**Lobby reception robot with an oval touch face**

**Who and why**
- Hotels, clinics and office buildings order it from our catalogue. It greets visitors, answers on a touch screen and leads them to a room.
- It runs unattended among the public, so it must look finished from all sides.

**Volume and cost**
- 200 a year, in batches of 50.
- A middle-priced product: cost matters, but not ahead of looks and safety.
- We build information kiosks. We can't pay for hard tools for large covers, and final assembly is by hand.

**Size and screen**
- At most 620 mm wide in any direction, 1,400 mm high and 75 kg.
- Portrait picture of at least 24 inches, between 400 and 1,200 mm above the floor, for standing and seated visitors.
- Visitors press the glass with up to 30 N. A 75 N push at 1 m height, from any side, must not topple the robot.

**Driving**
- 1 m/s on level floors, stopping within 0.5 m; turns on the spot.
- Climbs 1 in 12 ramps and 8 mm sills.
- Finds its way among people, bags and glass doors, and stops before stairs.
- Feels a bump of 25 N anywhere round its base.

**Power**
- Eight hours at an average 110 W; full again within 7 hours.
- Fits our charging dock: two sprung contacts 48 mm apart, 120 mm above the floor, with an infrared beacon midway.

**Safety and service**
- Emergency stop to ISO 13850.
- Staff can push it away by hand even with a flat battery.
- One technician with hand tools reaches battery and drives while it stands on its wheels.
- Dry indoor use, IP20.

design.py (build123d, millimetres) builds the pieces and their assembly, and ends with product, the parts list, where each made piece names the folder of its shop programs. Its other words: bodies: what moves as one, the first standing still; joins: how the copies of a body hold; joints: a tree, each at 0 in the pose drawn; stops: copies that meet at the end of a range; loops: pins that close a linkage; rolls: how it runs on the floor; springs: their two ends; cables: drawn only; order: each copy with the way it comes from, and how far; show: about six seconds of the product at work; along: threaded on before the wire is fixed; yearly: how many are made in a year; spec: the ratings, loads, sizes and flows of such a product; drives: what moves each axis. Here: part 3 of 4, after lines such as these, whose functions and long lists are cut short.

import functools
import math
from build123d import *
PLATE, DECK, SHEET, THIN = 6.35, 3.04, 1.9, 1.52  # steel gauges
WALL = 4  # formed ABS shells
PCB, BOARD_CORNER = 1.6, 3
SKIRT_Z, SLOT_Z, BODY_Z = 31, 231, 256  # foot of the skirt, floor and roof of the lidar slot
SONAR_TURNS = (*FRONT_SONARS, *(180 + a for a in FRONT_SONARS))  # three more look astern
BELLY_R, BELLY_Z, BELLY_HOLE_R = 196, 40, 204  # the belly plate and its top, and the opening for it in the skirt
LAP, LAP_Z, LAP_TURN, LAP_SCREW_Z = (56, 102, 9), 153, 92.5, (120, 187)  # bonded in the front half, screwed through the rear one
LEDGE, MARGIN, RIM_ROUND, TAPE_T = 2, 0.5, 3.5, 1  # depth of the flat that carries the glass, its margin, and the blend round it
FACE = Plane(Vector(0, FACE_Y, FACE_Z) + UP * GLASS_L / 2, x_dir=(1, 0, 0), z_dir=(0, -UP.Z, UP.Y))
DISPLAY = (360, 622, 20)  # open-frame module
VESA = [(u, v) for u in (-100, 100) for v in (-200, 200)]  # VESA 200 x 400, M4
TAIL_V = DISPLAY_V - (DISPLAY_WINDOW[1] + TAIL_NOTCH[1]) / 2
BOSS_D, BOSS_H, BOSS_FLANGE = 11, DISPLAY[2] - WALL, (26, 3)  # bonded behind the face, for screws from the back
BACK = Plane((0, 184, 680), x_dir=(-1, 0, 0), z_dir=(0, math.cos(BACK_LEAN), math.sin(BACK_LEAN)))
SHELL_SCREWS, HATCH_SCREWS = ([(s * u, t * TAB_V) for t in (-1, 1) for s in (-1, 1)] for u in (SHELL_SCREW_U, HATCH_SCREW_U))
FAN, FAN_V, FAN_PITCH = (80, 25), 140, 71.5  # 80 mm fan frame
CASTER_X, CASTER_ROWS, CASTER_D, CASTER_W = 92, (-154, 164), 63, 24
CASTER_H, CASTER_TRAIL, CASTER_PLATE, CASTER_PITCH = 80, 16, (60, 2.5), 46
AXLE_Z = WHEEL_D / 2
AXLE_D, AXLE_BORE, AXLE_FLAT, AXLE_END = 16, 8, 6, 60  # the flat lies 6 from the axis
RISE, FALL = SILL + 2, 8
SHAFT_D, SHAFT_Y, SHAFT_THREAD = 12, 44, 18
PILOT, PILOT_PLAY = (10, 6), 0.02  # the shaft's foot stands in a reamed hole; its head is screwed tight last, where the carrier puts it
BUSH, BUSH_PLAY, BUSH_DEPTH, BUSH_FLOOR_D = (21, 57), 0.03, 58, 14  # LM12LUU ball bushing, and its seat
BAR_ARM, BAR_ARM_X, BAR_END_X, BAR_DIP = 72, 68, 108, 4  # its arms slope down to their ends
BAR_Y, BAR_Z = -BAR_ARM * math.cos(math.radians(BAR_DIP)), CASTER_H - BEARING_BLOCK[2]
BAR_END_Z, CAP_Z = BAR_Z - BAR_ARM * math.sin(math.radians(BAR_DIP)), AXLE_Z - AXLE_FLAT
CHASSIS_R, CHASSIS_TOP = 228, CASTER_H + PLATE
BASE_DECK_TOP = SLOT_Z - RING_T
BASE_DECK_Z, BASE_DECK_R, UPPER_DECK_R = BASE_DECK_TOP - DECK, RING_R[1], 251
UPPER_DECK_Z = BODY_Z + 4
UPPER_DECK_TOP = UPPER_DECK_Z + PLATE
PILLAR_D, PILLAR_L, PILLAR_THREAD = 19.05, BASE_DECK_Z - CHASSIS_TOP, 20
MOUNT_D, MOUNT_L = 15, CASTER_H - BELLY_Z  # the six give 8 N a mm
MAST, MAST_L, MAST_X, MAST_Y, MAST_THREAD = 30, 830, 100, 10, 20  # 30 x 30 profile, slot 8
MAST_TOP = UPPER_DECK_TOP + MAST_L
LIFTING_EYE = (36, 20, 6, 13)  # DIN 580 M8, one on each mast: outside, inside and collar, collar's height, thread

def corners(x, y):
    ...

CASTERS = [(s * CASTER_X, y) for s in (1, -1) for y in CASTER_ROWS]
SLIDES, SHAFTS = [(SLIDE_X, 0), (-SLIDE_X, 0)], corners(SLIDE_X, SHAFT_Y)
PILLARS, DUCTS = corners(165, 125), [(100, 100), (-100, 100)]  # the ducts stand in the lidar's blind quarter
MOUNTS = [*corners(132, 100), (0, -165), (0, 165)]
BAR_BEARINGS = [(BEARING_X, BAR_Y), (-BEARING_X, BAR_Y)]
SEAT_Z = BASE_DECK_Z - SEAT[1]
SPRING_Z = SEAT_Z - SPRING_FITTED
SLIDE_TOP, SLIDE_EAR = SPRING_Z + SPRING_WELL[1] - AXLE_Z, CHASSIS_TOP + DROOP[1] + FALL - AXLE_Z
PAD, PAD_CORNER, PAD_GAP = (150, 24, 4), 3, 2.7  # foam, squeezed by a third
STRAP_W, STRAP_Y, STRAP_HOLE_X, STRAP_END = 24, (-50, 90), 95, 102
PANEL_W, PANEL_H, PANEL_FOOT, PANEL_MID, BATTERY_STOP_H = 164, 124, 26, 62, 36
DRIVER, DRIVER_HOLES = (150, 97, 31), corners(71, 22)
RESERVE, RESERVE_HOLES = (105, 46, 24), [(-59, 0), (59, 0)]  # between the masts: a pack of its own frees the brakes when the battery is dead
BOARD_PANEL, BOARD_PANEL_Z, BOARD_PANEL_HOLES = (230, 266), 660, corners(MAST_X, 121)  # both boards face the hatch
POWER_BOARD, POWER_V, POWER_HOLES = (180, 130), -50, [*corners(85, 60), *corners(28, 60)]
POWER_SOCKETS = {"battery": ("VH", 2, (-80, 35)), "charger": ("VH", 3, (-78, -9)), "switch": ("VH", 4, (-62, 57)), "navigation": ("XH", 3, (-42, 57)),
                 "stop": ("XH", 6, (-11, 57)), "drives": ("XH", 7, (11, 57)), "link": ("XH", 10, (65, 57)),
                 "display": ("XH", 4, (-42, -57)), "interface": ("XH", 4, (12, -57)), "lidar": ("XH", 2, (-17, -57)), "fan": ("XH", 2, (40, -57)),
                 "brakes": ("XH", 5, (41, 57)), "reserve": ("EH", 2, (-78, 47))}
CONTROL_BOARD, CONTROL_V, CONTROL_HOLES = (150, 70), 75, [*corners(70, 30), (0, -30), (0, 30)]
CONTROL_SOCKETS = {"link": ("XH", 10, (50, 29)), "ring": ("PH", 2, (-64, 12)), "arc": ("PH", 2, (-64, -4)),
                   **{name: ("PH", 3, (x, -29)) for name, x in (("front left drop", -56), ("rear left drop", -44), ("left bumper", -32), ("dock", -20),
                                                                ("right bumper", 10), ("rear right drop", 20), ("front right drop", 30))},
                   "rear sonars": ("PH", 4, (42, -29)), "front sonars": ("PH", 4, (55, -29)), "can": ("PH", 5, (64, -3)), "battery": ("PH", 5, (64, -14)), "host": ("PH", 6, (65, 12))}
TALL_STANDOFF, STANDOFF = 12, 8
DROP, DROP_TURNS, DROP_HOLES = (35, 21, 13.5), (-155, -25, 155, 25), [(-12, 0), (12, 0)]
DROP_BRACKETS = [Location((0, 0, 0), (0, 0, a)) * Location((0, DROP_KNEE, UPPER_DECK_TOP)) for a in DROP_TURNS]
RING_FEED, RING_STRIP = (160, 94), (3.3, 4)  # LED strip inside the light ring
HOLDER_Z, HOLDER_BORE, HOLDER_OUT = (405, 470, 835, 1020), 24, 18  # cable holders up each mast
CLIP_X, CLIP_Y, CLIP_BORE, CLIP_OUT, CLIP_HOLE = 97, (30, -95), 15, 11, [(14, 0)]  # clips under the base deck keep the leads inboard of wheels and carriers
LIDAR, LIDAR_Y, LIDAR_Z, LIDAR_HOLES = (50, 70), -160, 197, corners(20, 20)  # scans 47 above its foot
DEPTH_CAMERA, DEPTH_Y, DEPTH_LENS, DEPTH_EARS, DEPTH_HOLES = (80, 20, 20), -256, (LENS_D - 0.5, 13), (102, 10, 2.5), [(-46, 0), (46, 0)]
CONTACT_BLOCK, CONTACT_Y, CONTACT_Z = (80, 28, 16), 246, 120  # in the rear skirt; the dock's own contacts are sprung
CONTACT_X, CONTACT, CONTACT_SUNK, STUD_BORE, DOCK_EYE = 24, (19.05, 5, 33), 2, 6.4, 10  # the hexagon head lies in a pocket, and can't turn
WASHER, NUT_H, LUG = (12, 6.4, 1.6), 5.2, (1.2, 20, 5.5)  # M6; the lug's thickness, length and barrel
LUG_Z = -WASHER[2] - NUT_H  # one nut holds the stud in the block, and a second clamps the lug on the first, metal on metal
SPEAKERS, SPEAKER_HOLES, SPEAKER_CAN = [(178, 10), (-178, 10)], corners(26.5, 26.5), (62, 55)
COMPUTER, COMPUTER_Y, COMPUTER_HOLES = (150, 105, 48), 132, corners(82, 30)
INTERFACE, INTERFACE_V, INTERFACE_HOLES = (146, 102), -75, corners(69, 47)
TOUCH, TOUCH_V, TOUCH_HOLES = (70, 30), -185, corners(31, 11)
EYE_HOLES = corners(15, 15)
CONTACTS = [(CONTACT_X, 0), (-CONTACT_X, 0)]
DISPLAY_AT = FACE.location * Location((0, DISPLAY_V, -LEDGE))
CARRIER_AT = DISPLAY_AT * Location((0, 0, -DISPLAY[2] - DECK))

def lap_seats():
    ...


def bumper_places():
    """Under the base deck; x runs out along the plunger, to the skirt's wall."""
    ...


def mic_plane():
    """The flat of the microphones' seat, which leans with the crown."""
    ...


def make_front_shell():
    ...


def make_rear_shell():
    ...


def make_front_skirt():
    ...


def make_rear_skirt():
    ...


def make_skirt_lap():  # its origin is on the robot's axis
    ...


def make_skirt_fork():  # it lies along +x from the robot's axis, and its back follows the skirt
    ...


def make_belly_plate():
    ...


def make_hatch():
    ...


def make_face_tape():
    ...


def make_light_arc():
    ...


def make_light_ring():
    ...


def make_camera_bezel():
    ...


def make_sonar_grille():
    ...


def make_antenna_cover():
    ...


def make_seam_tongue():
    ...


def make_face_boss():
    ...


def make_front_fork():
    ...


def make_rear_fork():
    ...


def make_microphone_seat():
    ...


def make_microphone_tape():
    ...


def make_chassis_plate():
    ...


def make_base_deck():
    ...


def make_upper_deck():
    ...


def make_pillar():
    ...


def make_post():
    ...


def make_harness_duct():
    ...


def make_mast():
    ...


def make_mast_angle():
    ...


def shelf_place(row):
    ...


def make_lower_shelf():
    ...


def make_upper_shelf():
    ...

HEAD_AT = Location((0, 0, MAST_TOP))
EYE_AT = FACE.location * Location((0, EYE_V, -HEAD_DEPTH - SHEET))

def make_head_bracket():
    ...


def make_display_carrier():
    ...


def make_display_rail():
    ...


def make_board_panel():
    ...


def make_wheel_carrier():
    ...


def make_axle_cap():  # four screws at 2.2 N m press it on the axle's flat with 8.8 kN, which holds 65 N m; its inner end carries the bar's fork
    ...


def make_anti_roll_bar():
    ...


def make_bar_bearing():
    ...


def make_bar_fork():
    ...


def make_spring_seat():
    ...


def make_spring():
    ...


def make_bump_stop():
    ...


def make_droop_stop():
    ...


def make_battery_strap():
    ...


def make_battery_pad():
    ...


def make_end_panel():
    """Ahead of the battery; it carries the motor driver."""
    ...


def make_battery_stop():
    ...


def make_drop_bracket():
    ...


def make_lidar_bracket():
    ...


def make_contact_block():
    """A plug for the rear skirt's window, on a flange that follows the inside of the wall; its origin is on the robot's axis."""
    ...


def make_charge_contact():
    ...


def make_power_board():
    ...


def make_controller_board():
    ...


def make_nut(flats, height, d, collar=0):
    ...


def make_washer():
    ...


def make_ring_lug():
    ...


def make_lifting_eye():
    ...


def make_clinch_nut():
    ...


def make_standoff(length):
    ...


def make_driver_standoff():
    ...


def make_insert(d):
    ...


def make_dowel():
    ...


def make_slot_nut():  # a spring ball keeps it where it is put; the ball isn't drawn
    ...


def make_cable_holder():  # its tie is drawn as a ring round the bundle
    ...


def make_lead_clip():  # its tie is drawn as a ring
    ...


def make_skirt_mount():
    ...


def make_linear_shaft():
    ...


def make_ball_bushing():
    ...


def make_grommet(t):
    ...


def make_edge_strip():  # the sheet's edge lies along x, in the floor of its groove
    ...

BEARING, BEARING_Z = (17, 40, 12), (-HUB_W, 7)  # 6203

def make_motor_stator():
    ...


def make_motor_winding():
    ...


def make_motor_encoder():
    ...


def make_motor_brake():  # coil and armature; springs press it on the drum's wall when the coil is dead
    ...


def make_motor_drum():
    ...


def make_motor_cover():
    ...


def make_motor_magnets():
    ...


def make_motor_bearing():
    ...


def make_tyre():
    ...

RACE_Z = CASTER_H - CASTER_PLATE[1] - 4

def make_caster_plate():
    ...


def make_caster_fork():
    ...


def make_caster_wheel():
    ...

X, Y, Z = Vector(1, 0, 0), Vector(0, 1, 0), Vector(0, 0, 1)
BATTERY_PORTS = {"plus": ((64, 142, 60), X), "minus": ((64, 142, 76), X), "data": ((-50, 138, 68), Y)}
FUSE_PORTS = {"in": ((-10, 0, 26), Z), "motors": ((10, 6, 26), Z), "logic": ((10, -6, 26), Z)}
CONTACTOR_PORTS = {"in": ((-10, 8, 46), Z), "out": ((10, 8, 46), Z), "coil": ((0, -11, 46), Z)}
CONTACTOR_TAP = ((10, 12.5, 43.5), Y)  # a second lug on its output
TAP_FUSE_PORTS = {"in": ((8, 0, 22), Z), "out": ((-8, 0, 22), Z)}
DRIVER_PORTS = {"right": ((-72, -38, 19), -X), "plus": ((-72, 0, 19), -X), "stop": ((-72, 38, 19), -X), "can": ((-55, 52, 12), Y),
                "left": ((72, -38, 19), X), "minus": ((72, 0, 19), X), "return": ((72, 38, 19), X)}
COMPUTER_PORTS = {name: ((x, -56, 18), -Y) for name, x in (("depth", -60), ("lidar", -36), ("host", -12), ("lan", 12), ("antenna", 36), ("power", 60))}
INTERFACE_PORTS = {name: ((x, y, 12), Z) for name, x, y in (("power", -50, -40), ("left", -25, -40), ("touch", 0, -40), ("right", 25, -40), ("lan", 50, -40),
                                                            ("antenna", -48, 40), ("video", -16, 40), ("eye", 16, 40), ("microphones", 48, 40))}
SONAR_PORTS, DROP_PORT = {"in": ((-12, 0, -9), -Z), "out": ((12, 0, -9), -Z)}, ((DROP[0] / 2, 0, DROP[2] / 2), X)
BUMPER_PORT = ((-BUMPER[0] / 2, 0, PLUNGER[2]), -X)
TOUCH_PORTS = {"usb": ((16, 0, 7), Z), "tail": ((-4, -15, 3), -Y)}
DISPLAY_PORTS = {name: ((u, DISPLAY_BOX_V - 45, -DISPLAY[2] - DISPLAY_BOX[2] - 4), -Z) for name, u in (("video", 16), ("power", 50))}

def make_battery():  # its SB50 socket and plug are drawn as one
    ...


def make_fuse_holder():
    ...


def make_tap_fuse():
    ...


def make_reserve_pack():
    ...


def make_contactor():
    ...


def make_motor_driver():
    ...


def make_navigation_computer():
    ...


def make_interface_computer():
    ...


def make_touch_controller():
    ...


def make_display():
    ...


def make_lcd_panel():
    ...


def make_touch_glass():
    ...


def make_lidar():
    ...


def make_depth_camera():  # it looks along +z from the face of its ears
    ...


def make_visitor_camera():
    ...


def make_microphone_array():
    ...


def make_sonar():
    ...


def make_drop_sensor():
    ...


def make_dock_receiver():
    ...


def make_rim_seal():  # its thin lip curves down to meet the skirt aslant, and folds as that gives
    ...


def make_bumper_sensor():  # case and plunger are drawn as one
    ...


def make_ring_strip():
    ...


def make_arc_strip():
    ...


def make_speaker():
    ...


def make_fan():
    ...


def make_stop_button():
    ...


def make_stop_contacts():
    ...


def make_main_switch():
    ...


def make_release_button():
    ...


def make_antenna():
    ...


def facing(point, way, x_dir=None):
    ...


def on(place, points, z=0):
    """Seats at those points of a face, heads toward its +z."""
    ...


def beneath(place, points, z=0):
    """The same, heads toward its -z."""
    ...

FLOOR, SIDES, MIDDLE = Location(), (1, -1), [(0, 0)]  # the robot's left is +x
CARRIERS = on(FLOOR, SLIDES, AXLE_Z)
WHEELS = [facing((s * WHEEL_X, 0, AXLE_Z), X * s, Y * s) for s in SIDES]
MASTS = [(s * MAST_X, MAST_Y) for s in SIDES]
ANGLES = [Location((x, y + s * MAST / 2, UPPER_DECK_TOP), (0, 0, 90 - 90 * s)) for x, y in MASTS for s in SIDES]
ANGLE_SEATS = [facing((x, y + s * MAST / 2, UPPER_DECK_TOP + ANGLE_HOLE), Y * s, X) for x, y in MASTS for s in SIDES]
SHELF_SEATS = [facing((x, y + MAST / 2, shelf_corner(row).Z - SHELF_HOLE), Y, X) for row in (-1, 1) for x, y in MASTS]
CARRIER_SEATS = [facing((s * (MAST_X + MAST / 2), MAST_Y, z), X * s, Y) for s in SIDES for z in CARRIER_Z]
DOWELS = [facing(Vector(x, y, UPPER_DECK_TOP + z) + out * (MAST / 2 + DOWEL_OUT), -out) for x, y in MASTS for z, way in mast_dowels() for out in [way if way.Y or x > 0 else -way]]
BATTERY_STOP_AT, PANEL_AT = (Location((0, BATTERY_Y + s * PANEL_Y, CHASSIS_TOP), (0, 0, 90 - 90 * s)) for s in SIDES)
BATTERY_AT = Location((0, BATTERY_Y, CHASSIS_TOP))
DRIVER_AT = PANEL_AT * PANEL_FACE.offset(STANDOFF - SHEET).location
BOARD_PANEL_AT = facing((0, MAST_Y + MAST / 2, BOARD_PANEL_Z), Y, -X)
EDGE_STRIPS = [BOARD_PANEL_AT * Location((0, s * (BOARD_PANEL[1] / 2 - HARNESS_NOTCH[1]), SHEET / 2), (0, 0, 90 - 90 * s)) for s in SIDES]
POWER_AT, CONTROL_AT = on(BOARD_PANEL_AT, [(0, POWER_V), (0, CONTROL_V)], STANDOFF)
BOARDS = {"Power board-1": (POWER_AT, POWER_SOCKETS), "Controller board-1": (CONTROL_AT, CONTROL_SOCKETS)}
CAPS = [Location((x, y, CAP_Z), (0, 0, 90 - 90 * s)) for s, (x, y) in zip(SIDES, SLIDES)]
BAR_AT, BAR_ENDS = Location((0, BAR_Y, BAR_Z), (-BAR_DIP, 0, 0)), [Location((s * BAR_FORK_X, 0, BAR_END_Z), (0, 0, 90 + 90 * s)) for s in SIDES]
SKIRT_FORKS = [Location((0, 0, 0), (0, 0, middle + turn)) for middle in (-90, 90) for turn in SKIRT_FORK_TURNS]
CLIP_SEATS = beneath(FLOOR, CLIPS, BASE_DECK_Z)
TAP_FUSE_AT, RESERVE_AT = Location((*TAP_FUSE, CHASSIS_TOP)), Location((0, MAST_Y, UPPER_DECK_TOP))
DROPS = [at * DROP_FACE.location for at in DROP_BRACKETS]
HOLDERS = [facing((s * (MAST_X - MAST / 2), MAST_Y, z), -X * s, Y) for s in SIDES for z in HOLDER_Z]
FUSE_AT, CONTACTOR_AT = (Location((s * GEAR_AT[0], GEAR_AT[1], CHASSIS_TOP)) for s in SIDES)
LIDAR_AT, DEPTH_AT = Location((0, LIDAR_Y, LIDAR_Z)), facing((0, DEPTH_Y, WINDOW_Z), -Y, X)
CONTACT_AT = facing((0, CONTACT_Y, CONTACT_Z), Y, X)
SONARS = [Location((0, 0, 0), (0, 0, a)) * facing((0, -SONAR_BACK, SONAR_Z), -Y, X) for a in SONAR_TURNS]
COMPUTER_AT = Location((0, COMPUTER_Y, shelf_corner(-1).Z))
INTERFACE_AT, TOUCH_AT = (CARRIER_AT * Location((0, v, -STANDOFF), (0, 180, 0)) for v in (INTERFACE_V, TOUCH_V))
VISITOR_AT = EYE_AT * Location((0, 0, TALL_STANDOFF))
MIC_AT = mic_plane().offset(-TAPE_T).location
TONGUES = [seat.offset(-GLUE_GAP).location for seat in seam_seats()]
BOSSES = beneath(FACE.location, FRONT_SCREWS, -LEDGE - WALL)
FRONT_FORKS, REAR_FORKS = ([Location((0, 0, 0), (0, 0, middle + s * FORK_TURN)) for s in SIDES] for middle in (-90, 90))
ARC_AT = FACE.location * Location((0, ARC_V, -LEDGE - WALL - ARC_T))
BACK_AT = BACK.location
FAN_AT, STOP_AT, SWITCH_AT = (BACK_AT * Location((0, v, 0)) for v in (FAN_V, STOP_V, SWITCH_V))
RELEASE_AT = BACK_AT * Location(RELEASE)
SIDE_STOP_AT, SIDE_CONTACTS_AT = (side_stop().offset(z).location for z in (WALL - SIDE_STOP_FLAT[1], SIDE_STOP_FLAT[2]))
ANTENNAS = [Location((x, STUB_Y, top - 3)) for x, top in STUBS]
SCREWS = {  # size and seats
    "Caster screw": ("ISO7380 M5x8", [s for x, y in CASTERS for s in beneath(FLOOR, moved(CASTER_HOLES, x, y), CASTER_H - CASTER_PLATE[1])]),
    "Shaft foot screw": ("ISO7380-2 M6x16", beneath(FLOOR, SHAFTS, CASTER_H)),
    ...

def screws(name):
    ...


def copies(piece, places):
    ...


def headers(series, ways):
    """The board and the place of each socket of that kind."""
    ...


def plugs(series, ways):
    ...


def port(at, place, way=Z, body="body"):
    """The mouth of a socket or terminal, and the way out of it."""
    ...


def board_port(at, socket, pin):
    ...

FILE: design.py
def power_port(name, pin=0):
    return board_port(POWER_AT, POWER_SOCKETS[name], pin)


def control_port(name):
    return board_port(CONTROL_AT, CONTROL_SOCKETS[name], 0)


def lane(k):
    """Nineteen places side by side in a bundle."""
    radius, turn = (0, 0) if k == 0 else (4.5, 60 * k) if k < 7 else (8, 60 * k + 30) if k < 13 else (9, 60 * k)
    return Vector(radius, 0).rotate(Axis.Z, turn)


def mast(side, k, first=1, last=0):
    """From one holder to another on the left (1) or right (-1) mast; the lowest is 0."""
    past = math.copysign(18, last - first)
    return [Vector(side * (MAST_X - MAST / 2 - HOLDER_OUT), MAST_Y, z) + lane(k) for z in (HOLDER_Z[first] - past, HOLDER_Z[last] + past)]


def trunk(side, k, under=8):
    """Down that mast, and through the duct behind it, to so far under the base deck."""
    return [*mast(side, k), *(Vector(side * DUCTS[0][0], DUCTS[0][1], z) + lane(k) * 1.5 for z in (UPPER_DECK_TOP + 14, BASE_DECK_Z - under))]


def clips(side, k, last=1):
    """Forward under the base deck, through the first clip on that side (0) or both (1)."""
    return [Vector(side * CLIP_X, y, BASE_DECK_Z - CLIP_OUT) + lane(k).rotate(Axis.X, 90) for y in (CLIP_Y[0] + 16, CLIP_Y[last] - 16)]


def axle_port(k, up):
    """So far over the middle of the axle's bore, on the left (0) or right (1)."""
    return port(WHEELS[k], (0, up, -AXLE_END), -Z, ("left carrier", "right carrier")[k])


def lug_port(k):
    return port(CONTACT_AT, (CONTACTS[k][0], LUG[1], LUG_Z - LUG[0] / 2), Y)


def lead(d, colour, start, end, *bends):
    """A cable from port to port by those corners, bent to 3.3 diameters."""
    radius = 3.3 * d
    line = [start[1], start[1] + start[2] * (radius + 2), *map(Vector, bends), end[1] + end[2] * (radius + 2), end[1]]
    if (line[-3] - end[1]).cross(end[2]).length < 0.01:  # the last corner lies in line with the socket
        del line[-2]
    through = [(start[0], start[1], start[2])]
    for k, (a, b, c) in enumerate(zip(line, line[1:], line[2:])):
        into, out = (b - a).normalized(), (c - b).normalized()
        reach = radius * math.tan(math.radians(into.get_angle(out)) / 2)
        body = start[0] if k < 2 else end[0] if k >= len(line) - 4 else "body"  # the two bends next to a socket ride with it
        through += [(body, b - into * reach, into), (body, b + out * reach, out)] if reach > 0.3 else [(body, b, out)]
    through.append((end[0], end[1], -end[2]))
    return {"d": d, "finish": f"{colour} rubber", "through": [[body, [round(v, 2) for v in p], [round(v, 4) for v in way]] for body, p, way in through]}


HARNESS = {
    "left motor": lead(5.5, "black", axle_port(0, -1.25), port(DRIVER_AT, *DRIVER_PORTS["left"]), (90, 0, 130)),
    "right motor": lead(5.5, "black", axle_port(1, -1.25), port(DRIVER_AT, *DRIVER_PORTS["right"]), (-90, 0, 130)),
    "left brake": lead(2.5, "yellow", power_port("brakes", -1.5), axle_port(0, 2.75), (7, 67, 605), *trunk(1, 15), *clips(1, 5, 0), (103, -30, 165)),  # the bow is slack for the wheel's travel
    "right brake": lead(2.5, "yellow", power_port("brakes", 1.5), axle_port(1, 2.75), (-57, 74, 593), *trunk(-1, 16, 40), *clips(-1, 5, 0), (-103, -30, 165)),
    "battery plus": lead(5, "red", port(BATTERY_AT, *BATTERY_PORTS["plus"]), port(FUSE_AT, *FUSE_PORTS["in"]), (93, 181, 146)),
    "battery minus": lead(5, "black", port(BATTERY_AT, *BATTERY_PORTS["minus"]), port(DRIVER_AT, *DRIVER_PORTS["minus"]), (99, 169, 161)),
    "fuse to contactor": lead(5, "red", port(FUSE_AT, *FUSE_PORTS["motors"]), port(CONTACTOR_AT, *CONTACTOR_PORTS["in"]), (104, 132, 218), (-104, 132, 218)),
    "contactor to driver": lead(5, "red", port(CONTACTOR_AT, *CONTACTOR_PORTS["out"]), port(DRIVER_AT, *DRIVER_PORTS["plus"]), (-96, 13, 150)),
    "contactor to tap fuse": lead(5, "red", port(CONTACTOR_AT, *CONTACTOR_TAP), port(TAP_FUSE_AT, *TAP_FUSE_PORTS["in"])),
    "bus sense": lead(2.5, "red", power_port("drives", -1), port(TAP_FUSE_AT, *TAP_FUSE_PORTS["out"]), (-62, 37, 510), *trunk(-1, 14, 10)),
    "reserve": lead(2.5, "red", power_port("reserve"), port(RESERVE_AT, (40, 0, RESERVE[2])), (91, 59, 633), (81, 36, 541), *mast(1, 0)),
    "logic plus": lead(3, "red", power_port("battery", -0.5), port(FUSE_AT, *FUSE_PORTS["logic"]), (73, 51, 563), *trunk(1, 12)),
    "logic minus": lead(3, "black", power_port("battery", 0.5), port(DRIVER_AT, *DRIVER_PORTS["return"]), (64, 51, 558), *trunk(1, 10, 16)),
    "charge plus": lead(3, "red", power_port("charger", -1), lug_port(0), (70, 53, 532), (64, 37, 509), *trunk(1, 7), (80, 207, 94)),
    "charge minus": lead(3, "black", power_port("charger", 1), lug_port(1), (79, 62, 558), *trunk(1, 1), (88, 192, 126), (38, 211, 97)),
    "coil": lead(3, "yellow", power_port("drives", 1.5), port(CONTACTOR_AT, *CONTACTOR_PORTS["coil"]), (-83, 47, 525), *trunk(-1, 2, 10)),
    "drive stop": lead(3, "yellow", power_port("drives", -2.5), port(DRIVER_AT, *DRIVER_PORTS["stop"]), (-31, 38, 532), *trunk(-1, 10, 36)),
    "can": lead(3, "violet", control_port("can"), port(DRIVER_AT, *DRIVER_PORTS["can"]), (-51, 62, 580), *trunk(-1, 4, 28), *clips(-1, 4, 0), (-89, -88, 209)),
    "battery data": lead(3, "violet", control_port("battery"), port(BATTERY_AT, *BATTERY_PORTS["data"]), (-86, 48, 549), *trunk(-1, 1), (-81, 198, 170)),
    "link": lead(4, "grey", power_port("link"), control_port("link"), (-56, 61, 727)),
    "front sonars": lead(2.5, "grey", control_port("front sonars"), port(SONARS[0], *SONAR_PORTS["in"]), (-64, 54, 590), *trunk(-1, 8), (-111, 82, 211), *clips(-1, 3)),
    "rear sonars": lead(2.5, "grey", control_port("rear sonars"), port(SONARS[3], *SONAR_PORTS["in"]), (32, 79, 595), *trunk(1, 13)),
    **{f"sonar {k + 2}": lead(2.5, "grey", port(SONARS[k], *SONAR_PORTS["out"]), port(SONARS[k + 1], *SONAR_PORTS["in"])) for k in (0, 1, 3, 4)},  # none passes a wheel
    "dock": lead(2.5, "grey", control_port("dock"), port(CONTACT_AT, (0, 0, -8), -Z), (43, 60, 603), *trunk(1, 2), (82, 196, 178)),
    "left bumper": lead(2.5, "grey", control_port("left bumper"), port(bumper_places()[0], *BUMPER_PORT), (81, 65, 586), *trunk(1, 18), *clips(1, 6)),
    "right bumper": lead(2.5, "grey", control_port("right bumper"), port(bumper_places()[1], *BUMPER_PORT), (-72, 72, 560), *trunk(-1, 15), *clips(-1, 2)),
    "ring": lead(2.5, "grey", control_port("ring"), port(FLOOR, (*RING_FEED, BASE_DECK_TOP), -Z), (70, 67, 593), *trunk(1, 5, 12)),
    "arc": lead(2.5, "grey", control_port("arc"), port(ARC_AT, (0, 0, -2), -Z), (27, 73, 585), *mast(1, 16)),
    "front left drop": lead(2.5, "grey", control_port("front left drop"), port(DROPS[0], *DROP_PORT), (52, 54, 557), *mast(1, 9), (59, -188, 286)),
    "rear left drop": lead(2.5, "grey", control_port("rear left drop"), port(DROPS[1], *DROP_PORT), (61, 36, 539), *mast(1, 14)),
    "front right drop": lead(2.5, "grey", control_port("front right drop"), port(DROPS[2], *DROP_PORT), (-73, 36, 539), *mast(-1, 9)),
    "rear right drop": lead(2.5, "grey", control_port("rear right drop"), port(DROPS[3], *DROP_PORT), (-55, 48, 514), *mast(-1, 13), (-58, 182, 296)),
    "lidar supply": lead(3, "grey", power_port("lidar"), port(LIDAR_AT, (7, 0, 0), -Z), (-52, 45, 506), *trunk(-1, 6), *clips(-1, 6), (-39, -134, 192)),

    "lidar data": lead(4, "blue", port(COMPUTER_AT, *COMPUTER_PORTS["lidar"]), port(LIDAR_AT, (-7, 0, 0), -Z), *trunk(-1, 18), (-91, 70, 217), *clips(-1, 1), (-48, -149, 186)),
    "depth": lead(4, "blue", port(COMPUTER_AT, *COMPUTER_PORTS["depth"]), port(DEPTH_AT, (-30, 0, -DEPTH_CAMERA[2]), -Z), (-53, 17, 497), *trunk(-1, 5, 34), *clips(-1, 0)),
    "host": lead(3.5, "blue", control_port("host"), port(COMPUTER_AT, *COMPUTER_PORTS["host"]), (-43, 58, 663)),
    "switch": lead(4, "red", power_port("switch"), port(SWITCH_AT, (0, 0, -22), -Z), (46, 55, 562), *mast(1, 8)),
    "stop": lead(3, "yellow", power_port("stop", -1), port(STOP_AT, (0, 0, -WALL - 40), -Z), (46, 57, 747), *mast(1, 1, 2, 3)),
    "side stop": lead(3, "yellow", port(STOP_AT, (-12, 0, -WALL - 40), -Z), port(SIDE_CONTACTS_AT, (0, 0, -40), -Z), (150, 60, 962)),
    "release": lead(2.5, "yellow", power_port("stop", 2), port(RELEASE_AT, (0, 0, -24), -Z), (-35, 45, 532), *mast(-1, 7)),
    "fan": lead(2.5, "red", power_port("fan"), port(FAN_AT, (FAN[0] / 2, 0, -FAN[1] / 2), X)),
    "navigation supply": lead(4, "red", power_port("navigation"), port(COMPUTER_AT, *COMPUTER_PORTS["power"]), (50, 62, 580)),
    "display supply": lead(4, "red", power_port("display"), port(DISPLAY_AT, *DISPLAY_PORTS["power"]), (24, 45, 762), (32, 30, 797)),
    "interface supply": lead(4, "red", power_port("interface"), port(INTERFACE_AT, *INTERFACE_PORTS["power"]), (-1, 58, 533), (15, 25, 521)),
    "lan": lead(4, "blue", port(COMPUTER_AT, *COMPUTER_PORTS["lan"]), port(INTERFACE_AT, *INTERFACE_PORTS["lan"]), (-5, 18, 528)),
    "video": lead(4.5, "black", port(INTERFACE_AT, *INTERFACE_PORTS["video"]), port(DISPLAY_AT, *DISPLAY_PORTS["video"])),
    "touch": lead(3, "black", port(INTERFACE_AT, *INTERFACE_PORTS["touch"]), port(TOUCH_AT, *TOUCH_PORTS["usb"])),
    "eye": lead(3, "black", port(INTERFACE_AT, *INTERFACE_PORTS["eye"]), port(VISITOR_AT, (0, 0, -5), -Z), *mast(-1, 6, 2, 3), (-15, 36, 1108)),
    "microphones": lead(3, "black", port(INTERFACE_AT, *INTERFACE_PORTS["microphones"]), port(MIC_AT, (0, 0, -PCB - 5), -Z), *mast(-1, 2, 2, 3), (-45, 32, 1098)),
    "left speaker": lead(2.5, "white", port(INTERFACE_AT, *INTERFACE_PORTS["left"]), port(FLOOR, (*SPEAKERS[0], UPPER_DECK_TOP + SPEAKER_CAN[1])), *mast(1, 17), (94, -12, 374)),
    "right speaker": lead(2.5, "white", port(INTERFACE_AT, *INTERFACE_PORTS["right"]), port(FLOOR, (*SPEAKERS[1], UPPER_DECK_TOP + SPEAKER_CAN[1])), *mast(-1, 17), (-97, -11, 365)),
    "navigation antenna": lead(2, "black", port(COMPUTER_AT, *COMPUTER_PORTS["antenna"]), port(ANTENNAS[0], (0, 0, -42), -Z), (41, 21, 527), *mast(1, 3, 2, 3), (63, 32, 1100)),
    "interface antenna": lead(2, "black", port(INTERFACE_AT, *INTERFACE_PORTS["antenna"]), port(ANTENNAS[1], (0, 0, -42), -Z), *mast(1, 5, 2, 3), (71, 34, 1102)),
    "touch tail": lead(0.3, "black", port(FACE.location, (4, TAIL_V, TAPE_T - LEDGE), -Z), port(TOUCH_AT, *TOUCH_PORTS["tail"]),
                       FACE.from_local_coords((4, TAIL_V, -LEDGE - DISPLAY[2] - DECK - STANDOFF - 3))),
}

if __name__ == "__main__":
    assembly = Compound(children=[
        Location((0, 0, CASTER_H)) * make_chassis_plate(),  # Chassis plate-1
        FLOOR * make_front_shell(),  # Front shell-1
        FLOOR * make_rear_shell(),  # Rear shell-1
        FLOOR * make_front_skirt(),  # Front skirt-1
        FLOOR * make_rear_skirt(),  # Rear skirt-1
        *copies(make_skirt_lap(), [Location((0, 0, 0), (0, 0, s * LAP_TURN)) for s in SIDES]),  # Skirt lap
        *copies(make_insert(4), [seat * Location((0, 0, -WALL - 0.1)) for seat in lap_seats()]),  # Lap insert
        *copies(make_skirt_fork(), SKIRT_FORKS),  # Skirt fork
        Location((0, 0, BELLY_Z)) * make_belly_plate(),  # Belly plate-1
        BACK_AT * make_hatch(),  # Hatch-1
        FACE.offset(-LEDGE).location * make_face_tape(),  # Face tape-1
        FACE.offset(TAPE_T - LEDGE).location * make_touch_glass(),  # Touch glass-1
        DISPLAY_AT * make_display(),  # Display-1
        DISPLAY_AT * make_lcd_panel(),  # LCD panel-1
        ARC_AT * make_light_arc(),  # Light arc-1
        ARC_AT * make_arc_strip(),  # Arc LED strip-1
        Location((0, 0, BASE_DECK_TOP)) * make_light_ring(),  # Light ring-1
        Location((0, 0, BASE_DECK_TOP)) * make_ring_strip(),  # Ring LED strip-1
        FLOOR * make_camera_bezel(),  # Camera bezel-1
        *copies(make_insert(3), beneath(DEPTH_AT, DEPTH_HOLES)),  # Bezel insert
        *copies(make_sonar_grille(), [Location((0, 0, 0), (0, 0, a)) for a in SONAR_TURNS]),  # Sonar grille
        *copies(make_sonar(), SONARS),  # Sonar
        FLOOR * make_antenna_cover(),  # Antenna cover-1
        *copies(make_antenna(), ANTENNAS),  # Antenna
        *copies(make_seam_tongue(), TONGUES),  # Seam tongue
        *copies(make_insert(3), TONGUES),  # Seam insert
        *copies(make_face_boss(), BOSSES),  # Face boss
        *copies(make_insert(4), [at * Location((0, 0, BOSS_H)) for at in BOSSES]),  # Boss insert
        *copies(make_front_fork(), FRONT_FORKS),  # Front fork
        *copies(make_rear_fork(), REAR_FORKS),  # Rear fork
        Location((0, 0, BASE_DECK_Z)) * make_base_deck(),  # Base deck-1
        Location((0, 0, UPPER_DECK_Z)) * make_upper_deck(),  # Upper deck-1
        *copies(make_pillar(), on(FLOOR, PILLARS, CHASSIS_TOP)),  # Pillar
        *copies(make_post(), on(FLOOR, PILLARS, BASE_DECK_TOP)),  # Post
        *copies(make_harness_duct(), on(FLOOR, DUCTS, BASE_DECK_TOP)),  # Harness duct
        *copies(make_mast(), on(FLOOR, MASTS, UPPER_DECK_TOP)),  # Mast
        *copies(make_mast_angle(), ANGLES),  # Mast angle
        *copies(make_slot_nut(), ANGLE_SEATS + SHELF_SEATS + CARRIER_SEATS + on(BOARD_PANEL_AT, BOARD_PANEL_HOLES)),  # Slot nut
        *copies(make_dowel(), DOWELS),  # Dowel
        *copies(make_cable_holder(), HOLDERS),  # Cable holder
        *copies(make_lead_clip(), CLIP_SEATS),  # Lead clip
        shelf_place(-1) * make_lower_shelf(),  # Lower shelf-1
        shelf_place(1) * make_upper_shelf(),  # Upper shelf-1
        *copies(make_clinch_nut(), beneath(BACK_AT, SHELL_SCREWS + HATCH_SCREWS, -WALL - SHEET)),  # Shelf nut
        *copies(make_clinch_nut(), beneath(COMPUTER_AT, COMPUTER_HOLES, -SHEET)),  # Computer nut
        HEAD_AT * make_head_bracket(),  # Head bracket-1
        *copies(make_lifting_eye(), on(FLOOR, MASTS, MAST_TOP + SHEET)),  # Lifting eye
        CARRIER_AT * make_display_carrier(),  # Display carrier-1
        *copies(make_display_rail(), on(CARRIER_AT, [(0, v) for _, v in VESA[:2]])),  # Display rail
        *copies(make_wheel_carrier(), CARRIERS),  # Wheel carrier
        *copies(make_axle_cap(), CAPS),  # Axle cap
        BAR_AT * make_anti_roll_bar(),  # Anti-roll bar-1
        *copies(make_bar_bearing(), on(FLOOR, BAR_BEARINGS, BAR_Z) + beneath(FLOOR, BAR_BEARINGS, BAR_Z)),  # Bar bearing
        *copies(make_bar_fork(), BAR_ENDS),  # Bar fork
        *copies(make_ball_bushing(), on(FLOOR, SHAFTS, AXLE_Z + SLIDE_TOP - BUSH_DEPTH)),  # Ball bushing
        *copies(make_linear_shaft(), on(FLOOR, SHAFTS, CHASSIS_TOP)),  # Linear shaft
        *copies(make_spring(), on(FLOOR, SLIDES, SPRING_Z)),  # Spring
        *copies(make_spring_seat(), on(FLOOR, SLIDES, SEAT_Z)),  # Spring seat
        *copies(make_bump_stop(), on(FLOOR, SLIDES, SPRING_Z + RISE)),  # Bump stop
        *copies(make_droop_stop(), on(FLOOR, SHAFTS, CHASSIS_TOP)),  # Droop stop
        *copies(make_motor_stator(), WHEELS),  # Motor stator
        *copies(make_motor_winding(), WHEELS),  # Motor winding
        *copies(make_motor_encoder(), WHEELS),  # Motor encoder
        *copies(make_motor_brake(), WHEELS),  # Motor brake
        *copies(make_motor_drum(), WHEELS),  # Motor rotor
        *copies(make_motor_cover(), WHEELS),  # Motor cover
        *copies(make_motor_magnets(), WHEELS),  # Motor magnets
        *copies(make_motor_bearing(), [at * Location((0, 0, z)) for at in WHEELS for z in BEARING_Z]),  # Motor bearing
        *copies(make_tyre(), WHEELS),  # Tyre
        *copies(make_caster_plate(), on(FLOOR, CASTERS)),  # Caster plate
        *copies(make_caster_fork(), on(FLOOR, CASTERS)),  # Caster fork
        *copies(make_caster_wheel(), [facing((x, y + CASTER_TRAIL, CASTER_D / 2), X) for x, y in CASTERS]),  # Caster wheel
        *copies(make_skirt_mount(), on(FLOOR, MOUNTS, CASTER_H)),  # Skirt mount
        BATTERY_AT * make_battery(),  # Battery-1
        *copies(make_battery_strap(), on(FLOOR, [(0, y) for y in STRAP_Y], CHASSIS_TOP)),  # Battery strap
        *copies(make_battery_pad(), [at * facing((0, 0, z), -Y, X) for at, z in ((PANEL_AT, PANEL_MID), (BATTERY_STOP_AT, BATTERY_STOP_H - PAD[1] / 2))]),  # Battery pad
        PANEL_AT * make_end_panel(),  # End panel-1
        BATTERY_STOP_AT * make_battery_stop(),  # Battery stop-1
        DRIVER_AT * make_motor_driver(),  # Motor driver-1
        CONTACTOR_AT * make_contactor(),  # Contactor-1
        FUSE_AT * make_fuse_holder(),  # Main fuse-1
        TAP_FUSE_AT * make_tap_fuse(),  # Tap fuse-1
        RESERVE_AT * make_reserve_pack(),  # Reserve pack-1
        POWER_AT * make_power_board(),  # Power board-1
        CONTROL_AT * make_controller_board(),  # Controller board-1
        BOARD_PANEL_AT * make_board_panel(),  # Board panel-1
        *copies(make_edge_strip(), EDGE_STRIPS),  # Edge strip
        *plugs("VH", 2),  # VH2 socket
        *plugs("VH", 3),  # VH3 socket
        *plugs("VH", 4),  # VH4 socket
        *plugs("XH", 2),  # XH2 socket
        *plugs("XH", 3),  # XH3 socket
        *plugs("XH", 4),  # XH4 socket
        *plugs("XH", 5),  # XH5 socket
        *plugs("XH", 6),  # XH6 socket
        *plugs("XH", 7),  # XH7 socket
        *plugs("XH", 10),  # XH10 socket
        *plugs("EH", 2),  # EH2 socket
        *plugs("PH", 2),  # PH2 socket
        *plugs("PH", 3),  # PH3 socket
        *plugs("PH", 4),  # PH4 socket
        *plugs("PH", 5),  # PH5 socket
        *plugs("PH", 6),  # PH6 socket
        *copies(make_standoff(STANDOFF), on(POWER_AT, POWER_HOLES, -STANDOFF) + on(CONTROL_AT, CONTROL_HOLES, -STANDOFF)),  # Panel standoff
        *copies(make_driver_standoff(), on(DRIVER_AT, DRIVER_HOLES, -STANDOFF)),  # Driver standoff
        *copies(make_standoff(STANDOFF), on(INTERFACE_AT, INTERFACE_HOLES, -STANDOFF) + on(TOUCH_AT, TOUCH_HOLES, -STANDOFF)),  # Carrier standoff
        *copies(make_standoff(TALL_STANDOFF), on(EYE_AT, EYE_HOLES)),  # Camera standoff
        *copies(make_drop_sensor(), DROPS),  # Drop sensor
        *copies(make_drop_bracket(), DROP_BRACKETS),  # Drop bracket
        EYE_AT * make_grommet(SHEET),  # Head grommet-1
        Location((0, 0, SLOT_Z)) * make_rim_seal(),  # Rim seal-1
        *copies(make_bumper_sensor(), bumper_places()),  # Bumper sensor
        LIDAR_AT * make_lidar(),  # Lidar-1
        LIDAR_AT * make_lidar_bracket(),  # Lidar bracket-1
        DEPTH_AT * make_depth_camera(),  # Depth camera-1
        FLOOR * make_contact_block(),  # Contact block-1
        CONTACT_AT * make_dock_receiver(),  # Dock receiver-1
        *copies(make_charge_contact(), on(CONTACT_AT, CONTACTS, CONTACT_BLOCK[2] - CONTACT_SUNK)),  # Charge contact
        *copies(make_washer(), beneath(CONTACT_AT, CONTACTS) + beneath(CONTACT_AT, CONTACTS, LUG_Z - LUG[0])),  # Contact washer
        *copies(make_nut(10, NUT_H, 6), beneath(CONTACT_AT, CONTACTS, -WASHER[2])),  # Stud nut
        *copies(make_ring_lug(), on(CONTACT_AT, CONTACTS, LUG_Z - LUG[0])),  # Ring lug
        *copies(make_nut(10, NUT_H, 6, 1.8), beneath(CONTACT_AT, CONTACTS, LUG_Z - LUG[0] - WASHER[2])),  # Contact nut
        *copies(make_speaker(), on(FLOOR, SPEAKERS, UPPER_DECK_TOP)),  # Speaker
        COMPUTER_AT * make_navigation_computer(),  # Navigation computer-1
        INTERFACE_AT * make_interface_computer(),  # Interface computer-1
        TOUCH_AT * make_touch_controller(),  # Touch controller-1
        VISITOR_AT * make_visitor_camera(),  # Visitor camera-1
        MIC_AT * make_microphone_array(),  # Microphone array-1
        mic_plane().location * make_microphone_seat(),  # Microphone seat-1
        mic_plane().location * make_microphone_tape(),  # Microphone tape-1
        FAN_AT * make_fan(),  # Fan-1
        *copies(make_nut(7, 3.2, 4, 1.8), beneath(FAN_AT, corners(FAN_PITCH / 2, FAN_PITCH / 2), -FAN[1])),  # Fan nut
        *copies(make_stop_button(), [STOP_AT, SIDE_STOP_AT]),  # Stop button
        *copies(make_stop_contacts(), [STOP_AT * Location((0, 0, -WALL)), SIDE_CONTACTS_AT]),  # Stop contact block
        SWITCH_AT * make_main_switch(),  # Main switch-1
        SWITCH_AT * Location((0, 0, -WALL), (180, 0, 0)) * make_nut(24, 4, 20),  # Switch nut-1
        RELEASE_AT * make_release_button(),  # Release button-1
        RELEASE_AT * Location((0, 0, -WALL), (180, 0, 0)) * make_nut(19, 4, 16),  # Release nut-1
        *screws("Caster screw"),  # Caster screw
        *screws("Shaft foot screw"),  # Shaft foot screw
        *screws("Shaft screw"),  # Shaft screw
        *screws("Clamp screw"),  # Clamp screw
        *screws("Bar fork screw"),  # Bar fork screw
        *screws("Bar bearing screw"),  # Bar bearing screw
        *screws("Panel screw"),  # Panel screw
        *screws("Strap screw"),  # Strap screw
        *screws("Driver screw"),  # Driver screw
        *screws("Switchgear screw"),  # Switchgear screw
        *screws("Reserve screw"),  # Reserve screw
        *screws("Power board screw"),  # Power board screw
        *screws("Controller screw"),  # Controller screw
        *screws("Board panel screw"),  # Board panel screw
        *screws("Drop sensor screw"),  # Drop sensor screw
        *screws("Drop bracket screw"),  # Drop bracket screw
        *screws("Bumper sensor screw"),  # Bumper sensor screw
        *screws("Clip screw"),  # Clip screw
        *screws("Pillar screw"),  # Pillar screw
        *screws("Post bolt"),  # Post bolt
        *screws("Lidar screw"),  # Lidar screw
        *screws("Lidar bracket screw"),  # Lidar bracket screw
        *screws("Depth camera screw"),  # Depth camera screw
        *screws("Ring screw"),  # Ring screw
        *screws("Mast screw"),  # Mast screw
        *screws("Angle foot screw"),  # Angle foot screw
        *screws("Angle screw"),  # Angle screw
        *screws("Shelf screw"),  # Shelf screw
        *screws("Carrier screw"),  # Carrier screw
        *screws("Speaker screw"),  # Speaker screw
        *screws("Computer screw"),  # Computer screw
        *screws("Display screw"),  # Display screw
        *screws("Interface screw"),  # Interface screw
        *screws("Head screw"),  # Head screw
        *screws("Front shell screw"),  # Front shell screw
        *screws("Seam screw"),  # Seam screw
        *screws("Rear shell screw"),  # Rear shell screw
        *screws("Hatch screw"),  # Hatch screw
        *screws("Fan screw"),  # Fan screw
        *screws("Belly screw"),  # Belly screw
        *screws("Skirt screw"),  # Skirt screw
    ])


def each(name, first, last=None):
    """Names of copies: 1 to first, or first to last."""
    return [f"{name}-{k}" for k in (range(first, last + 1) if last else range(1, first + 1))]


def put(names, way=None, travel=30):
    names = [names] if isinstance(names, str) else names
    return {"put": names, "from": list(way), "travel": travel} if way else {"put": names}


def drive(name, first=1, last=None):
    """Those screws, each way in its own step."""
    size, seats = SCREWS[name]
    ways = {}
    for k in range(first, (last or len(seats)) + 1):
        ways.setdefault(tuple(round(v, 4) for v in Plane(seats[k - 1]).z_dir), []).append(f"{name}-{k}")
    return [put(names, way, int(size.split("x")[1]) + 3) for way, names in ways.items()]


def group(name, way, travel, *steps):
    return [{"group": name, "steps": list(steps)}, put("@" + name, way, travel)]


def made(material, finish, *names):
    return {name: {"folder": name.lower().replace(" ", "_").replace("-", "_"), "material": material, "finish": finish} for name in names}


def tapped(d, points, start, end, male=False, pitch=None):
    pitch = pitch or {3: 0.5, 4: 0.7, 6: 1, 8: 1.25}[d]
    return [{"male": male, "d": d, "pitch": pitch, "from": [x, y, start], "to": [x, y, end]} for x, y in points]


def bought(name, finish, grams, **more):
    return {"bought": name, "finish": finish, "grams": grams, **more}


MOTOR = "hub servo motor 6.5 inch, 24 V 350 W, 6 N m, 15 pole pairs, 4096 step encoder, spring-applied brake 4 N m, IP65"
CASTER = "swivel plate castor 63 mm, ball race, 50 kg"
MONITOR = "open-frame LCD monitor 27 inch 1920 x 1080, 12 V 30 W"
STOP = "emergency stop switch 22 mm, latching mushroom, 2 NC, 24 V 6 A"
SWITCH = "round rocker switch 20 mm, 24 V 10 A"
BUTTON = "momentary push button 16 mm, 24 V 3 A"
SOCKET_KINDS = sorted({socket[:2] for _, table in BOARDS.values() for socket in table.values()})
HANDS, CASTER_NAMES = ("left", "right"), ("front left", "rear left", "front right", "rear right")
OUT, AFT = FACE.z_dir, BACK.z_dir


def bar_turn(lift):
    """Degrees of the anti-roll bar for so much rise of the wheels."""
    return math.degrees(math.asin((BAR_END_Z + lift - BAR_Z) / BAR_ARM)) + BAR_DIP


def fixed_half(k):
    return [f"Motor stator-{k}", f"Motor winding-{k}", f"Motor encoder-{k}", f"Motor brake-{k}"]


def turning_half(k):
    return [f"Motor rotor-{k}", f"Motor cover-{k}", f"Motor magnets-{k}", f"Tyre-{k}", *each("Motor bearing", 2 * k - 1, 2 * k)]


def drive_unit(k, side):
    return group(f"{HANDS[k - 1]} drive", Z, 150, put(f"Wheel carrier-{k}"), put(f"Ball bushing-{2 * k - 1}", Z, 62),
                 put(fixed_half(k) + turning_half(k), X * side, 45), put(f"Axle cap-{k}", -Z), *drive("Clamp screw", 4 * k - 3, 4 * k))


def sockets_on(board):
    return [f"{series}{ways} socket-{k}" for series, ways in SOCKET_KINDS for k, (name, _) in enumerate(headers(series, ways), 1) if name == board]


def drop_unit(k):
    return group(f"drop sensor {k}", Z, 30, put(f"Drop bracket-{k}"), put(f"Drop sensor-{k}", Plane(DROPS[k - 1]).z_dir), *drive("Drop sensor screw", 2 * k - 1, 2 * k))


def sonar_unit(k):
    return [put(f"{name}-{k}", -Plane(SONARS[k - 1]).z_dir) for name in ("Sonar grille", "Sonar")]


def with_insert(name, insert, k, at, way):
    """The insert is set from +z of that place; then the piece is bonded, from that side (1) or the other (-1)."""
    up = Plane(at).z_dir
    return group(f"{name.lower()} {k}", up * way, 15, put(f"{name}-{k}"), put(f"{insert}-{k}", up, 10))


def forks(name, places, first=1):
    return [put(f"{name}-{k}", -Plane(at).x_dir) for k, at in enumerate(places, first)]


def skirt_lap(k, side):
    inserts = [put(f"Lap insert-{n}", Plane(lap_seats()[n - 1]).z_dir, 10) for n in (2 * k - 1, 2 * k)]
    return group(f"lap {k}", -X * side, 30, put(f"Skirt lap-{k}"), *inserts)


def shelf_unit(name, nuts, *more):
    return group(name.lower(), Y, 40, put(f"{name}-1"), put([f"Shelf nut-{k}" for k in nuts], -AFT, 6), *more)


product = {
    "name": "Lobby guide robot with an oval touch face",
    "yearly": 200,
    "pieces": {
        **made("ABS", "#f4f4f2 paint", "Front shell", "Rear shell", "Front skirt", "Rear skirt", "Hatch"),
        **made("resin", "#f4f4f2 paint", "Camera bezel", "Antenna cover"),
        **made("resin", "#8d8d90 plastic", "Sonar grille", "Microphone seat"),
        **made("ABS", "white plastic", "Seam tongue", "Face boss", "Front fork", "Rear fork", "Skirt fork", "Skirt lap"),
        **made("ABS", "black plastic", "Contact block"),
        **made("foam", "#050608 plastic", "Face tape", "Microphone tape", "Battery pad"),
        **made("acrylic", "#4a2bc4 plastic", "Light ring"),  # ring and arc are translucent
        **made("acrylic", "#1a3596 plastic", "Light arc"),
        **made("mild steel S235", "black paint", "Chassis plate", "Base deck", "Upper deck"),
        **made("mild steel S235", "zinc steel", "Mast angle", "Display rail"),
        **made("structural steel S355", "zinc steel", "Axle cap", "Anti-roll bar"),
        **made("steel DC01", "zinc steel", "Lower shelf", "Upper shelf", "Head bracket", "Display carrier", "Board panel", "Battery strap", "End panel", "Battery stop", "Lidar bracket", "Drop bracket"),
        **made("aluminium 6061-T6", "aluminium", "Wheel carrier", "Pillar", "Spring seat"),
        **made("aluminium 6063-T6", "aluminium", "Mast"),
        **made("aluminium 5052-H32", "aluminium", "Belly plate"),
        **made("free-cutting steel 11SMnPb30", "blackened steel", "Post"),
        **made("spring steel", "blackened steel", "Spring"),
        **made("acetal (POM)", "black plastic", "Harness duct", "Bar bearing", "Bar fork"),
        **made("rubber NBR", "black rubber", "Bump stop", "Droop stop"),
        **made("brass C360", "nickel", "Charge contact"),
        **made("FR4", "green plastic", "Power board", "Controller board"),
        "Touch glass": bought("oval toughened glass 918 x 442 x 3 with capacitive touch sensor, 5 V", "#0a0c14 clear", 2750, material="glass"),
        "Display": bought(MONITOR, "#050608 paint", 4000, threads=tapped(4, VESA, -DISPLAY[2], 9 - DISPLAY[2])),
        "LCD panel": bought(MONITOR, "#16294f plastic", 900),
        "Motor stator": bought(MOTOR, "steel", 1400),
        "Motor winding": bought(MOTOR, "copper", 450),
        "Motor encoder": bought(MOTOR, "green plastic", 20),
        "Motor brake": bought(MOTOR, "steel", 250),
        "Motor rotor": bought(MOTOR, "dark grey paint", 850),
        "Motor cover": bought(MOTOR, "dark grey paint", 200),
        "Motor magnets": bought(MOTOR, "nickel", 200),
        "Motor bearing": bought(MOTOR, "steel", 65),
        "Tyre": bought(MOTOR, "black rubber", 500),
        "Caster plate": bought(CASTER, "zinc steel", 125),
        "Caster fork": bought(CASTER, "blackened steel", 100),
        "Caster wheel": bought(CASTER, "black rubber", 85),
        "Battery": bought("LiFePO4 battery pack 25.6 V 35 Ah with BMS protection, thermistor and CAN gauge, 50 A, SB50 plug and handle", "#27476e plastic", 8000),
        "Motor driver": bought("two-axis hub servo motor driver 24 V (20 to 48), 15 A each, 30 A peak, CAN, regenerating, with a quick-stop input that can be set to free the motors, and a release input", "black paint", 450),
        "Contactor": bought("DC contactor 60 A with mirror contact, wide-range coil 24 V (18 to 36) 3 W", "dark grey plastic", 160),
        "Main fuse": bought("two-way blade fuse block with a common input, 32 V, fuses 40 A and 15 A", "red plastic", 45),
        "Tap fuse": bought("mini blade fuse holder with screw terminals, 32 V, fuse 2 A", "red plastic", 15),
        "Reserve pack": bought("NiMH battery pack 24 V 0.8 Ah with a 1 A resettable fuse, in a flanged case", "#27476e plastic", 260),
        "Navigation computer": bought("fanless box computer with RS-232, wide-range input 24 V (9 to 36) 25 W", "dark grey paint", 950),
        "Interface computer": bought("eight-core single-board computer with audio amplifier, 12 V 15 W", "#1d5c34 plastic", 190),
        "Touch controller": bought("capacitive touch controller board, USB 5 V 0.4 W", "#1d5c34 plastic", 12),
        "Lidar": bought("scanning lidar 270 degrees, 905 nm, Ethernet, 12 V 4 W", "black plastic", 130, threads=tapped(3, LIDAR_HOLES, 0, 6)),
        "Depth camera": bought("depth camera with mounting ears, 80 degrees diagonal, USB 5 V 2 W", "black plastic", 40),
        "Visitor camera": bought("board camera, USB 5 V 1 W", "black plastic", 18),
        "Microphone array": bought("ring of six microphones, USB 5 V 1 W", "#1d5c34 plastic", 12),
        "Sonar": bought("ultrasonic range sensor, RS-485 with two plugs, 5 V 0.1 W", "black plastic", 14),
        "Drop sensor": bought("infrared time-of-flight distance sensor, 2 degree beam, 250 Hz, switching output, 5 V 0.35 W", "black plastic", 8, threads=tapped(3, DROP_HOLES, 0, 6)),
        "Dock receiver": bought("infrared receiver for the dock's beacon, 38 kHz, 5 V 0.01 W", "black plastic", 3),
        "Rim seal": bought("lip seal profile 12 x 8 with a curved lip 0.5 thick, translucent TPU", "#4a2bc4 rubber", 28, material="TPU"),  # the light ring shines through it
        "Bumper sensor": bought("spring-return Hall position sensor, 25 mm stroke, output 0.5 to 4.5 V, 5 V 0.08 W", "dark grey plastic", 20),
        "Ring LED strip": bought("side-emitting LED strip, violet, 5 V 5 W", "#4a2bc4 plastic", 25),
        "Arc LED strip": bought("LED strip, blue, 5 V 2 W", "white plastic", 8),
        "Speaker": bought("loudspeaker 66 mm in a sealed can, 4 ohm 10 W", "black paint", 250),
        "Fan": bought("fan 80 x 25, 12 V 1.5 W", "black plastic", 75),
        "Stop button": bought(STOP, "red plastic", 30, threads=tapped(22, MIDDLE, -1, -16, True, 1)),
        "Stop contact block": bought(STOP, "yellow plastic", 35, threads=tapped(22, MIDDLE, 0, -14, False, 1)),
        "Main switch": bought(SWITCH, "black plastic", 8, threads=tapped(20, MIDDLE, -1, -16, True, 1)),
        "Switch nut": bought(SWITCH, "black plastic", 2, threads=tapped(20, MIDDLE, 0, 4, False, 1)),
        "Release button": bought(BUTTON, "black plastic", 8, threads=tapped(16, MIDDLE, -1, -14, True, 1)),
        "Release nut": bought(BUTTON, "black plastic", 2, threads=tapped(16, MIDDLE, 0, 4, False, 1)),
        "Antenna": bought("helical antenna 2.4 and 5 GHz, 6 x 42", "black plastic", 4),
        **{f"{series}{ways} socket": bought(f"JST {series} {ways}-way connector, {dict(VH=10, XH=3, EH=3, PH=2)[series]} A", "white plastic", 2 if series == "VH" else 1) for series, ways in SOCKET_KINDS},
        "Ball bushing": bought("linear ball bushing LM12LUU, 12 x 21 x 57", "steel", 80),
        "Linear shaft": bought("hardened and ground shaft 12 g6, cut to length, one end stepped to 10 g6, tapped M6 at both ends", "steel", 118,
                               threads=tapped(6, MIDDLE, -PILOT[1], SHAFT_THREAD - PILOT[1]) + tapped(6, MIDDLE, PILLAR_L, PILLAR_L - SHAFT_THREAD)),
        "Slot nut": bought("T-slot nut M6 with spring ball, slot 8", "zinc steel", 7, threads=tapped(6, MIDDLE, -0.4, -6)),

        "Skirt mount": bought("rubber mount 15 x 40, 60 Shore A, M4 male and female", "black rubber", 13, threads=tapped(4, MIDDLE, 0, 6, True) + tapped(4, MIDDLE, -MOUNT_L, 8 - MOUNT_L)),
        "Head grommet": bought("rubber grommet 8 x 12, groove 2", "black rubber", 1, material="rubber"),
        "Edge strip": bought("adhesive-lined rubber edge protector, U-profile 4 x 7, groove 2, cut to length", "black rubber", 3, material="rubber"),
        "Cable holder": bought("quarter-turn cable tie clip for slot 8, with its tie", "black plastic", 3),
        "Lead clip": bought("screw-down cable tie mount, M3, with its tie", "black plastic", 2),
        "Lifting eye": bought("lifting eye bolt DIN 580 M8, 140 kg", "zinc steel", 50, threads=tapped(8, MIDDLE, 0, -LIFTING_EYE[3], True)),
        "Ring lug": bought("crimp ring terminal M6 for 1.5 to 2.5 mm2, tinned copper", "nickel", 2, material="copper"),
        **{name: {"bought": "INSERT M4x8"} for name in ("Lap insert", "Boss insert")},
        **{name: {"bought": "INSERT M3x6"} for name in ("Seam insert", "Bezel insert")},
        "Driver standoff": {"bought": f"STANDOFF M4x{STANDOFF}"},
        "Camera standoff": {"bought": f"STANDOFF M3x{TALL_STANDOFF}"},
        "Fan nut": {"bought": "ISO10511 M4"},
        "Contact nut": {"bought": "ISO7040 M6"},
        "Stud nut": {"bought": "ISO4032 M6", "finish": "brass", "material": "brass"},
        "Contact washer": {"bought": "ISO7089 M6"},
        "Dowel": {"bought": "ISO2338 5x24"},
        **{name: {"bought": "CLINCH M4"} for name in ("Shelf nut", "Computer nut")},
        **{name: {"bought": f"STANDOFF M3x{STANDOFF}"} for name in ("Panel standoff", "Carrier standoff")},
        **{name: {"bought": size} for name, (size, _) in SCREWS.items()},
        "Shaft foot screw": bought("flanged button screw ISO 7380-2 M6 x 16", "zinc steel", 6, threads=tapped(6, MIDDLE, 0, -16, True)),
    },
    "bodies": {
        "body": ["Chassis plate-1"],
        **{f"{hand} carrier": [f"Wheel carrier-{k}", f"Axle cap-{k}", f"Bar fork-{k}", *each("Ball bushing", 2 * k - 1, 2 * k), *each("Clamp screw", 4 * k - 3, 4 * k),
                               *each("Bar fork screw", 2 * k - 1, 2 * k), *fixed_half(k)] for k, hand in enumerate(HANDS, 1)},
        "anti-roll bar": ["Anti-roll bar-1"],
        **{f"{hand} wheel": turning_half(k) for k, hand in enumerate(HANDS, 1)},
        **{f"{name} fork": [f"Caster fork-{k}"] for k, name in enumerate(CASTER_NAMES, 1)},
        **{f"{name} roller": [f"Caster wheel-{k}"] for k, name in enumerate(CASTER_NAMES, 1)},
    },
    "joins": [
        *([a, b, "glue"] for a, b in (("Face tape-1", "Front shell-1"), ("Touch glass-1", "Face tape-1"), ("Light arc-1", "Front shell-1"), ("Arc LED strip-1", "Light arc-1"),
                                      ("Ring LED strip-1", "Base deck-1"), ("Camera bezel-1", "Front skirt-1"), ("Antenna cover-1", "Rear shell-1"), ("Rim seal-1", "Base deck-1"), ("Rim seal-1", "Light ring-1"),
                                      ("Microphone seat-1", "Rear shell-1"), ("Microphone tape-1", "Microphone seat-1"), ("Microphone array-1", "Microphone tape-1"),
                                      ("Dock receiver-1", "Contact block-1"), ("Battery pad-1", "End panel-1"), ("Battery pad-2", "Battery stop-1"))),
        *([a, b, "glue"] for names, b in ((each("Sonar grille", 3) + each("Skirt fork", 3) + each("Skirt lap", 2), "Front skirt-1"),
                                          ([*each("Sonar grille", 4, 6), *each("Skirt fork", 4, 6), "Contact block-1"], "Rear skirt-1"),
                                          (each("Bezel insert", 2), "Camera bezel-1"), (each("Antenna", 2), "Antenna cover-1"), (each("Edge strip", 2), "Board panel-1"),
                                          (each("Seam tongue", 8) + each("Face boss", 8) + each("Front fork", 2), "Front shell-1"), (each("Rear fork", 2), "Rear shell-1"),
                                          (each("Ball bushing", 2), "Wheel carrier-1"), (each("Ball bushing", 3, 4), "Wheel carrier-2")) for a in names),
        *([f"{a}-{k}", f"{b}-{k}", "glue"] for a, b, count in (("Sonar", "Sonar grille", 6), ("Bump stop", "Spring seat", 2)) for k in range(1, count + 1)),
        *([a, b, "press"] for names, b in ((each("Dowel", 3), "Mast-1"), (each("Dowel", 4, 6), "Mast-2"), (each("Panel standoff", 14), "Board panel-1"), (each("Carrier standoff", 8), "Display carrier-1"),
                                           (each("Camera standoff", 4), "Head bracket-1"), (each("Driver standoff", 4), "End panel-1"),
                                           ([f"Shelf nut-{k}" for k in (1, 2, 5, 6)] + each("Computer nut", 4), "Lower shelf-1"), ([f"Shelf nut-{k}" for k in (3, 4, 7, 8)], "Upper shelf-1"),
                                           (each("Lap insert", 2), "Skirt lap-1"), (each("Lap insert", 3, 4), "Skirt lap-2")) for a in names),  # the inserts in ABS are set with heat
        *([f"{a}-{k}", f"{b}-{k}", "press"] for a, b, count in (("Seam insert", "Seam tongue", 8), ("Boss insert", "Face boss", 8), ("Droop stop", "Linear shaft", 4)) for k in range(1, count + 1)),
        *([f"Motor stator-{k}", f"Axle cap-{k}", "clamp"] for k in (1, 2)),
        *([f"Cable holder-{k}", f"Mast-{1 + (k > 4)}", "clamp"] for k in range(1, 9)),
        *([a, board, "solder"] for board in BOARDS for a in sockets_on(board)),
    ],
    "joints": [  # a wheel sinks below the casters only where the floor falls away; the range is that between its rubber stops
        *({"name": f"{hand} suspension", "type": "slide", "on": "body", "moves": f"{hand} carrier", "at": list(at.position), "axis": [0, 0, 1], "range": [-FALL, RISE]} for hand, at in zip(HANDS, CARRIERS)),
        {"name": "anti-roll bar", "type": "hinge", "on": "body", "moves": "anti-roll bar", "at": list(BAR_AT.position), "axis": [1, 0, 0], "range": [bar_turn(-FALL), bar_turn(RISE)]},
        *({"name": f"{hand} wheel", "type": "hinge", "on": f"{hand} carrier", "moves": f"{hand} wheel", "at": list(at.position), "axis": [1, 0, 0]} for hand, at in zip(HANDS, WHEELS)),
        *({"name": f"{name} swivel", "type": "hinge", "on": "body", "moves": f"{name} fork", "at": [x, y, RACE_Z], "axis": [0, 0, 1]} for name, (x, y) in zip(CASTER_NAMES, CASTERS)),
        *({"name": f"{name} roller", "type": "hinge", "on": f"{name} fork", "moves": f"{name} roller", "at": [x, y + CASTER_TRAIL, CASTER_D / 2], "axis": [1, 0, 0]} for name, (x, y) in zip(CASTER_NAMES, CASTERS)),
    ],
    # The bar twists a little when the wheels' loads differ; it is drawn stiff
    "loops": [{"between": [f"{hand} carrier", "anti-roll bar"], "type": "slot", "at": list(at.position), "axis": [1, 0, 0], "along": [0, 1, 0]} for hand, at in zip(HANDS, BAR_ENDS)],
    "stops": [{"joint": f"{hand} suspension", "at": at, "between": [f"Wheel carrier-{k}", stop]} for k, hand in enumerate(HANDS, 1) for at, stop in ((RISE, f"Bump stop-{k}"), (-FALL, f"Droop stop-{2 * k}"))],
    "springs": [{"copy": f"Spring-{k}", "from": [f"{hand} carrier", [x, y, SPRING_Z]], "to": ["body", [x, y, SEAT_Z]]} for k, (hand, (x, y)) in enumerate(zip(HANDS, SLIDES), 1)],
